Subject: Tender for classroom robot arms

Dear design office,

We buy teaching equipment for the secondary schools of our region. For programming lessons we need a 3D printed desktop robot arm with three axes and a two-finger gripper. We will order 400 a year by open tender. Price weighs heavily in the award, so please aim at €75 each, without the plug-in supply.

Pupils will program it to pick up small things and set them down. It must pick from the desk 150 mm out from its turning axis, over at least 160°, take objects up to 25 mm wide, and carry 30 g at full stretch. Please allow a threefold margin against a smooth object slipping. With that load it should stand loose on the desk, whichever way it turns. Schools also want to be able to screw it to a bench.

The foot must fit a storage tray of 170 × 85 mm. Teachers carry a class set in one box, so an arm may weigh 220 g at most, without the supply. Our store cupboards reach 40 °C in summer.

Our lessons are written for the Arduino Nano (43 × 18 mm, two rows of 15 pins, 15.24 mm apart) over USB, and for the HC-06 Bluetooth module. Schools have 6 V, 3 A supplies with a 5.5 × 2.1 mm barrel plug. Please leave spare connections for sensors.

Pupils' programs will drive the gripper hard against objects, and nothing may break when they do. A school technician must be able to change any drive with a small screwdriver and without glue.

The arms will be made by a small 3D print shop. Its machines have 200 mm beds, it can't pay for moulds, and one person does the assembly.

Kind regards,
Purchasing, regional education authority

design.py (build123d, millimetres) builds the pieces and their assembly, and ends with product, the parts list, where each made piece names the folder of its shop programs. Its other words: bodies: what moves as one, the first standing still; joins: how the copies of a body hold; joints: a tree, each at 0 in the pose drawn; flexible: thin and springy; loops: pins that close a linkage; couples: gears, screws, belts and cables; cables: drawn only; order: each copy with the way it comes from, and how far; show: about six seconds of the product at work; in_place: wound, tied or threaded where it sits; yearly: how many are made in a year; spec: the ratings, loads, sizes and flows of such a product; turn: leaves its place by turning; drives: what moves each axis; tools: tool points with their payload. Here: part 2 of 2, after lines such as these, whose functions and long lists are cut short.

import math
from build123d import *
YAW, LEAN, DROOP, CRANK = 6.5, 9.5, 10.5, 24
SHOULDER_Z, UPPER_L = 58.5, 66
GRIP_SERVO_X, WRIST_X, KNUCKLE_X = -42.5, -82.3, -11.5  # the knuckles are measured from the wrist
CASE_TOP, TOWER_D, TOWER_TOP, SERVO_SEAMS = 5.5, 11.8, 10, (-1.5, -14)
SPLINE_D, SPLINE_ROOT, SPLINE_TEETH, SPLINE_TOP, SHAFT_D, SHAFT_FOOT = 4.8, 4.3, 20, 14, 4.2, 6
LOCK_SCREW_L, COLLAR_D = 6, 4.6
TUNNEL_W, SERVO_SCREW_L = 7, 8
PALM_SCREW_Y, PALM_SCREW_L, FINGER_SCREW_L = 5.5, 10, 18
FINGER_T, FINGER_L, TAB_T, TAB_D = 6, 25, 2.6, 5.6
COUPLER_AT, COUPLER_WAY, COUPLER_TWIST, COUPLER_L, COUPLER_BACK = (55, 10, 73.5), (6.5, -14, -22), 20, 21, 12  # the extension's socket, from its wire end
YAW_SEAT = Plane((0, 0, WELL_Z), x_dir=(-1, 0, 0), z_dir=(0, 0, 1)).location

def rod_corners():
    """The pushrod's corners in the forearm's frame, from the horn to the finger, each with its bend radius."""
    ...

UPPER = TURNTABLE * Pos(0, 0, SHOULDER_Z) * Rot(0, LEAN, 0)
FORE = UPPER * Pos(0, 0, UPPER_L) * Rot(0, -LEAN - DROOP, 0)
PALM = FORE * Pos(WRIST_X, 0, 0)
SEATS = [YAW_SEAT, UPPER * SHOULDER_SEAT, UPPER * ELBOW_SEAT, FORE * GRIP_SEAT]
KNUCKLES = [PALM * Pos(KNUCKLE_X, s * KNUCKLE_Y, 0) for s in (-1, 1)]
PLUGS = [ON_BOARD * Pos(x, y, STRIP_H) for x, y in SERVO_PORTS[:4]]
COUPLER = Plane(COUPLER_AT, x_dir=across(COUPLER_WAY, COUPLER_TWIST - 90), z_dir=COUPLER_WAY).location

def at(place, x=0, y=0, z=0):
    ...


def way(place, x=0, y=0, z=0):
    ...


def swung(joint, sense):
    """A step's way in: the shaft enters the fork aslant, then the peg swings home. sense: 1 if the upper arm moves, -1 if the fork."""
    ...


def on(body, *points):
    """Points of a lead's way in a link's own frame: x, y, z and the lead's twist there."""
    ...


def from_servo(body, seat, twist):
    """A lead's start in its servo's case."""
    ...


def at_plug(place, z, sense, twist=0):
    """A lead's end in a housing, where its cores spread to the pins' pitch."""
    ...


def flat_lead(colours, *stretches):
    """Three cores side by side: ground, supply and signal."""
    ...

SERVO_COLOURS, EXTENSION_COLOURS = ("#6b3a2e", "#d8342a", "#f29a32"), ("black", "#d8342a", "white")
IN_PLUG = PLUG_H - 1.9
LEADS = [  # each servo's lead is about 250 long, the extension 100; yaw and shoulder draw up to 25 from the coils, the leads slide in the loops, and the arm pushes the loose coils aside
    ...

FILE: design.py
    # Elbow: over the upper arm's brow, through both its loops, between the ears, in one arch
    *flat_lead(SERVO_COLOURS, from_servo("upper arm", SEATS[2], 90),
               on("upper arm", (-0.3, 8.2, 76.4, 45), (-4.4, 4.7, 79.5, 25), (-9.2, 3, 75.8, -5), (-9.3, 3.5, 68, 10), (-9.6, 3.8, 61, 0), (-9.5, 3, 40, 0),
                  (-9.6, 3.5, 16, 0), (-9.9, 3.9, 1, 0), (-9.9, 4, -6.6, 0), (-5.6, 2, -14.6, 0)),
               on("turntable", (2, -2.2, 41.1, 0), (12.9, -5.3, 43.6, -20)),
               on("frame", (23.7, -5.9, 55.9, -5), (32.9, -6.7, 70.5, 50), (44, -11, 76.5, 50), (53, -17.5, 72, 55), (56, -23, 60, 70), (54.5, -25.5, 43.5, 65),
                  (51.2, -21.7, 29.5, 20)),
               at_plug(PLUGS[1], IN_PLUG, -1)),
    # Gripper: through the forearm's loops, flat up the yoke, down through the upper arm's loops, past the tie to the extension, whose coil is its slack
    *flat_lead(SERVO_COLOURS, from_servo("forearm", SEATS[3], 90),
               on("forearm", (-55, 3.7, 0, 35), (-58.5, 2, -5.2, 25), (-54.8, 1.3, -10, 0), (-49.2, 2, -10.2, -5), (-39.5, 2.1, -12.7, 0), (-26.5, 3, -10, 0),
                  (-19.8, 4.2, -9.3, 5), (-15.7, 5.5, -6, 5), (-14.8, 7.2, 0.7, 0), (-15.4, 7.6, 9.2, 5), (-11.1, 7.7, 11.5, 0)),
               on("upper arm", (-9.7, 7.7, 71.1, -10), (-10.4, 7.6, 60.3, 0), (-10.6, 8.4, 48, 10), (-17.6, 8, 29, 30), (-16.5, 8, 17, 25), (-10.8, 8.3, 1, 0),
                  (-10.2, 8.3, -6.5, 0), (-6, 7, -15.5, 0)),
               on("turntable", (2, 3.8, 40.3, 0), (13.3, 0.6, 40.2, -5)),
               on("frame", (26.1, 1.5, 39.5, -5), (35, 2, 38, 0), (45.3, 2.5, 39.5, 25), (57.8, -4.2, 40.8, 30), (62.5, -6, 47, 10)),
               at_plug(COUPLER, COUPLER_BACK + IN_PLUG, -1, -COUPLER_TWIST)),
    # Extension: round the smallest coil
    *flat_lead(EXTENSION_COLOURS, at_plug(COUPLER, 1.9, -1, -COUPLER_TWIST),
               on("frame", (50.9, 13.3, 76.8, -5), (43.9, 14.2, 72.5, 20), (33, 7.2, 64, 35), (24.6, -0.5, 49.5, 30), (25.8, -6.9, 38.7, 10), (35, -8.7, 37.3, -5),
                  (43.4, -13, 36, 0), (48, -19, 29.5, 0)),
               at_plug(PLUGS[0], IN_PLUG, -1)),
]

BLACK, ORANGE = "black plastic", "#f5432c plastic"
SERVO = "metal-geared micro servo MG90S 6 V 0.216 N m"
EYE, TAB, _ = rod_corners()

product = {
    "name": "Desktop robot arm",
    "yearly": 400,
    "pieces": {
        "Base": {"folder": "base", "material": "PLA", "finish": BLACK},
        "Side foot": {"folder": "side_foot", "material": "PLA", "finish": BLACK},
        "Shoulder": {"folder": "shoulder", "material": "PLA", "finish": ORANGE},
        "Upper arm": {"folder": "upper_arm", "material": "PLA", "finish": BLACK},
        "Forearm": {"folder": "forearm", "material": "PLA", "finish": ORANGE},
        "Palm": {"folder": "palm", "material": "PLA", "finish": BLACK},
        "Driven finger": {"folder": "driven_finger", "material": "PLA", "finish": BLACK},
        "Follower finger": {"folder": "follower_finger", "material": "PLA", "finish": BLACK},
        "Pushrod": {"folder": "pushrod", "material": "stainless spring steel 301", "finish": "stainless steel"},
        "Carrier board": {"folder": "carrier_board", "material": "FR4", "finish": "#14608c plastic"},
        "Servo case": {"bought": SERVO, "material": "ABS", "finish": BLACK, "grams": 12.4},
        "Servo output": {"bought": SERVO, "material": "aluminium 6061-T6", "finish": "aluminium", "grams": 1,
                         "threads": [{"male": False, "d": 2, "pitch": 0.4, "from": [0, 0, SPLINE_TOP], "to": [0, 0, SPLINE_TOP - 6]}]},
        "Single horn": {"bought": "single-arm servo horn, 4.8 spline", "material": "PA6", "finish": BLACK, "grams": 0.25},
        "Double horn": {"bought": "double-arm servo horn, 4.8 spline", "material": "PA6", "finish": BLACK, "grams": 0.35},
        "Horn screw": {"bought": "ISO7045 M2x5"},
        "Finger screw": {"bought": "thread-forming pan head screw M2 x 18, blunt end", "material": "bolt steel 23MnB4", "finish": "zinc steel", "grams": 0.5,
                         "threads": [{"male": True, "d": 2, "pitch": -0.4, "from": [0, 0, 0], "to": [0, 0, -FINGER_SCREW_L]}]},
        "Servo screw": {"bought": "washer-head tapping screw 2 x 8", "material": "bolt steel 23MnB4", "finish": "zinc steel", "grams": 0.3,
                        "threads": [{"male": True, "d": 2, "pitch": -0.8, "from": [0, 0, 0], "to": [0, 0, -SERVO_SCREW_L]}]},
        "Lock screw": {"bought": "washer-head tapping screw 2 x 6", "material": "bolt steel 23MnB4", "finish": "zinc steel", "grams": 0.25,
                       "threads": [{"male": True, "d": 2, "pitch": -0.8, "from": [0, 0, 0], "to": [0, 0, -LOCK_SCREW_L]}]},
        "Yaw horn screw": {"bought": "TAPPING 1.6x5"},
        "Palm screw": {"bought": "TAPPING 2x10"},
        "Board screw": {"bought": "TAPPING 2.2x6"},
        "Controller": {"bought": "Arduino Nano v3 controller module 5 V", "material": "FR4", "finish": "#9fb0c0 plastic", "grams": 6.2},
        "Controller strip": {"bought": "insulator of a pin header 1 x 15, 2.54 pitch", "material": "PBT-GF30", "finish": BLACK, "grams": 0.3},
        "Radio": {"bought": "HC-06 Bluetooth serial module 5 V 40 mA", "material": "FR4", "finish": "#b9c9c2 plastic", "grams": 3.5},
        "Controller socket": {"bought": "socket strip 1 x 15, 2.54 pitch", "material": "PBT-GF30", "finish": BLACK, "grams": 1.1},
        "Radio socket": {"bought": "socket strip 1 x 4, 2.54 pitch", "material": "PBT-GF30", "finish": BLACK, "grams": 0.3},
        "Sensor socket": {"bought": "socket strip 2 x 4, 2.54 pitch", "material": "PBT-GF30", "finish": BLACK, "grams": 0.6},
        "Infrared socket": {"bought": "socket strip 2 x 3, 2.54 pitch", "material": "PBT-GF30", "finish": BLACK, "grams": 0.5},
        "Barrel jack": {"bought": "barrel jack 5.5 x 2.1 for boards, 5 A", "material": "PBT-GF30", "finish": BLACK, "grams": 2.5},
        "Converter": {"bought": "step-up module, set to 7.8 V, 0.2 A", "material": "FR4", "finish": "#14608c plastic", "grams": 1.5},
        "Fuse": {"bought": "resettable fuse 2 A hold, 4 A trip, 1812", "material": "FR4", "finish": BLACK, "grams": 0.1},
        "Polarity switch": {"bought": "P-channel MOSFET 30 V 10 A, SO-8", "material": "PBT-GF30", "finish": BLACK, "grams": 0.1},
        "Clamp": {"bought": "suppressor diode SMBJ6.5A", "material": "PBT-GF30", "finish": BLACK, "grams": 0.1},
        "Servo header": {"bought": "pin header 1 x 3, 2.54 pitch, 3 A", "material": "PBT-GF30", "finish": BLACK, "grams": 0.2},
        "Servo plug": {"bought": "JR servo plug, 3 way, 3 A", "material": "PA6", "finish": BLACK, "grams": 0.4},
        "Extension socket": {"bought": "JR servo extension lead socket, 3 way, 3 A", "material": "PA6", "finish": BLACK, "grams": 0.8},
        "Cable tie": {"bought": "twist tie, plastic-coated wire, 2 x 70", "material": "PA6", "finish": "white plastic", "grams": 0.1, "flexible": True},
    },
    "bodies": {
        "frame": ["Base-1"],
        "turntable": ["Shoulder-1", "Servo output-1", "Double horn-1", "Horn screw-1", "Yaw horn screw-1", "Yaw horn screw-2", "Servo output-2", "Single horn-1", "Horn screw-2", "Lock screw-1"],
        "upper arm": ["Upper arm-1", "Servo case-2", "Servo case-3"],
        "forearm": ["Forearm-1", "Servo output-3", "Single horn-2", "Horn screw-3", "Servo case-4", "Palm-1", "Palm screw-1", "Palm screw-2", "Finger screw-1", "Finger screw-2"],
        "crank": ["Servo output-4", "Single horn-3", "Horn screw-4"],
        "pushrod": ["Pushrod-1"],
        "driven finger": ["Driven finger-1"],
        "follower finger": ["Follower finger-1"],
    },
    "joins": [
        ["Servo case-2", "Upper arm-1", "press"], ["Servo case-3", "Upper arm-1", "press"], ["Servo case-4", "Forearm-1", "press"],
        ["Upper arm-1", "Shoulder-1", "snap"], ["Upper arm-1", "Forearm-1", "snap"],
        ["Single horn-1", "Shoulder-1", "press"], ["Single horn-2", "Forearm-1", "press"],
        *[[strip, "Carrier board-1", "solder"] for strip in ("Controller socket-1", "Controller socket-2", "Radio socket-1", *[f"Servo header-{k}" for k in (1, 2, 3, 4)])],
        *[[part, "Carrier board-1", "solder"] for part in ("Sensor socket-1", "Infrared socket-1", "Barrel jack-1", "Converter-1", "Fuse-1", "Polarity switch-1", "Clamp-1")],
        *[["Controller-1", f"Controller {part}-{k}", "press"] for part in ("strip", "socket") for k in (1, 2)],
        ["Radio-1", "Radio socket-1", "press"],
        *[[f"Servo plug-{k}", f"Servo header-{k}", "press"] for k in (1, 2, 3, 4)], ["Servo plug-5", "Extension socket-1", "press"],
    ],
    "joints": [
        {"name": "yaw", "type": "hinge", "on": "frame", "moves": "turntable", "at": at(YAW_SEAT, z=TOWER_TOP), "axis": [0, 0, 1], "range": [-90 - YAW, 90 - YAW]},
        {"name": "shoulder", "type": "hinge", "on": "turntable", "moves": "upper arm", "at": at(UPPER), "axis": way(UPPER, y=1), "range": [-90 - LEAN, 90 - LEAN]},
        {"name": "elbow", "type": "hinge", "on": "upper arm", "moves": "forearm", "at": at(FORE), "axis": way(FORE, y=1), "range": [-10, 170]},
        {"name": "gripper", "type": "hinge", "on": "forearm", "moves": "crank", "at": at(SEATS[3], z=TOWER_TOP), "axis": way(FORE, y=1), "range": [-20, 23]},
        {"name": "rod eye", "type": "ball", "on": "crank", "moves": "pushrod", "at": at(FORE, *EYE), "axis": way(FORE, y=1), "range": {"tilt": [-4, 4], "lean": [-4, 4], "turn": [-35, 35]}},
        {"name": "finger", "type": "hinge", "on": "forearm", "moves": "driven finger", "at": at(KNUCKLES[0]), "axis": way(FORE, z=1), "range": [-13, 28]},
        {"name": "follower", "type": "hinge", "on": "forearm", "moves": "follower finger", "at": at(KNUCKLES[1]), "axis": way(FORE, z=1), "range": [-28, 13]},
    ],
    "loops": [{"between": ["pushrod", "driven finger"], "type": "ball", "at": at(FORE, *TAB), "axis": way(FORE, z=1)}],
    "couples": [{"follows": "follower", "drive": "finger", "ratio": -1, "between": ["Follower finger-1", "Driven finger-1"]}],
    # Peak is the servo's stall torque at 6 V, rated is half of it, and the speed is without load
    "drives": [{"joint": joint, "by": [f"Servo case-{k}", f"Servo output-{k}"], "rated": 0.108, "peak": 0.216, "speed": 750, "brake": False}
               for k, joint in enumerate(("yaw", "shoulder", "elbow", "gripper"), 1)],
    # At full reach, 183, the payload asks 0.102 N m of the shoulder. Standing loose with its side feet out, the base bears it at full reach straight ahead and at the side;
    # obliquely ahead that has yet to be tried. With the feet folded, 18 g tips it at the side.
    "tools": [{"on": "Palm-1", "at": at(PALM, KNUCKLE_X - FINGER_L + 2), "payload_kg": 0.03}],
    # Rails: +6V from the 3 A plug-in supply at the jack J1, or from a battery on J16, through the resettable fuse F1 (2 A hold, 4 A trip) and the polarity switch Q1 to the servo ports, with the clamp D3 across it;
    # VIN, 7.8 V, 0.2 A, from the step-up U1, which rides through the servos' dips; +5V, 0.2 A, from the Nano's regulator to the radio and sensors.
    # Each servo holds its own driver and potentiometer, and draws 0.7 A at stall through its flat lead:
    # gripper on D2 (J2, by the extension), elbow on D3 (J3), yaw on D4 (J4), shoulder on D5 (J5). There is no brake or stop button: taking the supply away stops the drives.
    "cables": LEADS,
    # Each lead goes through its tunnel, slot and loops, plug first, as its servo goes in; the plugs are listed where they go on the board
    "order": [
        {"put": ["Base-1"]},
        {"put": ["Side foot-1", "Side foot-2"], "from": [0, 0, 1], "travel": 20},
        {"put": ["Board screw-5", "Board screw-6"], "from": [0, 0, 1], "travel": 25},
        {"put": ["Servo case-1", "Servo output-1"], "from": [0, 0, 1], "travel": 40},
        {"put": ["Servo screw-1", "Servo screw-2"], "from": [0, 0, 1], "travel": 25},
        {"group": "turntable", "steps": [
            {"put": ["Shoulder-1"]},
            {"put": ["Double horn-1"], "from": [0, 0, -1], "travel": 10},
            {"put": ["Yaw horn screw-1", "Yaw horn screw-2"], "from": [0, 0, -1], "travel": 10}]},
        {"put": ["@turntable"], "from": [0, 0, 1], "travel": 15},
        {"put": ["Horn screw-1"], "from": [0, 0, 1], "travel": 45},
        {"group": "upper arm", "steps": [
            {"put": ["Upper arm-1"]},
            {"put": ["Servo case-2", "Servo output-2"], "from": way(UPPER, y=-1), "travel": 25},
            {"put": ["Servo case-3", "Servo output-3"], "from": way(UPPER, y=-1), "travel": 25}]},
        {"put": ["@upper arm"], **swung(UPPER, 1)},
        {"put": ["Single horn-1"], "from": way(UPPER, y=-1), "travel": 15},
        {"put": ["Horn screw-2", "Lock screw-1"], "from": way(UPPER, y=-1), "travel": 15},
        {"group": "forearm", "steps": [
            {"put": ["Forearm-1"]},
            {"put": ["Servo case-4", "Servo output-4"], "from": way(FORE, y=-1), "travel": 35},
            {"put": ["Palm-1"], "from": way(FORE, x=-1), "travel": 10},
            {"put": ["Palm screw-1", "Palm screw-2"], "from": way(FORE, x=-1), "travel": 30},
            {"put": ["Follower finger-1"], "from": way(FORE, y=1), "travel": 20},
            {"put": ["Driven finger-1"], "from": way(FORE, y=-1), "travel": 20},
            {"put": ["Finger screw-1", "Finger screw-2"], "from": way(FORE, z=1), "travel": 20}]},
        {"put": ["@forearm"], **swung(UPPER * Pos(0, 0, UPPER_L), -1)},
        {"put": ["Single horn-2"], "from": way(FORE, y=-1), "travel": 10},
        {"put": ["Horn screw-3"], "from": way(FORE, y=-1), "travel": 10},
        {"put": ["Single horn-3"], "from": way(FORE, y=-1), "travel": 10},
        {"put": ["Pushrod-1"], "in_place": "threaded"},  # hooked into the finger's tab, then into the horn while that still lifts off its spline
        {"put": ["Horn screw-4"], "from": way(FORE, y=-1), "travel": 10},
        {"group": "controller", "steps": [  # as it comes from its maker
            {"put": ["Controller-1"]},
            {"put": ["Controller strip-1", "Controller strip-2"], "from": [0, 0, -1], "travel": 12}]},
        {"group": "board", "steps": [
            {"put": ["Carrier board-1"]},
            {"put": ["Converter-1", "Fuse-1", "Polarity switch-1", "Clamp-1"], "from": [0, 0, 1], "travel": 10},
            {"put": ["Controller socket-1", "Controller socket-2", "Radio socket-1"], "from": [0, 0, 1], "travel": 10},
            {"put": ["Sensor socket-1", "Infrared socket-1", "Barrel jack-1"], "from": [0, 0, 1], "travel": 10},
            *[{"put": [f"Servo header-{k}"], "from": [0, 0, 1], "travel": 15} for k in (1, 2, 3, 4)],
            {"put": ["@controller"], "from": [0, 0, 1], "travel": 15}]},
        {"put": ["@board"], "from": [0, 0, 1], "travel": 15},
        {"put": [f"Board screw-{k}" for k in (1, 2, 3, 4)], "from": [0, 0, 1], "travel": 25},
        *[{"put": [f"Servo plug-{k}"], "from": [0, 0, 1], "travel": 20} for k in (1, 2, 3, 4)],
        {"group": "coupler", "steps": [{"put": ["Extension socket-1"]}, {"put": ["Servo plug-5"], "from": way(COUPLER, z=1), "travel": 12}]},
        {"put": ["@coupler"], "from": [0, 0, 1], "travel": 20},
        {"put": ["Cable tie-1"], "in_place": "tied"},
        {"put": ["Radio-1"], "from": [0, 0, 1], "travel": 15},
    ],
    "show": [
        {"move": {"yaw": 42, "gripper": 23}, "seconds": 0.8},
        {"move": {"shoulder": -54, "elbow": 26}, "seconds": 0.9},
        {"move": {"gripper": -7}, "seconds": 0.4},
        {"move": {"shoulder": 5, "elbow": 45}, "seconds": 0.9},
        {"move": {"yaw": -55}, "seconds": 1},
        {"move": {"shoulder": -54, "elbow": 26}, "seconds": 0.9},
        {"move": {"gripper": 23}, "seconds": 0.4},
        {"move": {"yaw": 0, "shoulder": 0, "elbow": 0, "gripper": 0}, "seconds": 1},
    ],
    "spec": {"grams": 210, "volts": 6,
             "work": [{"drive": "gripper", "by": "motor", "out": "finger", "travel": 35, "newtons": 70, "rated": 108}]},  # N mm: 1.5 N at each tip holds three times the payload by friction
}
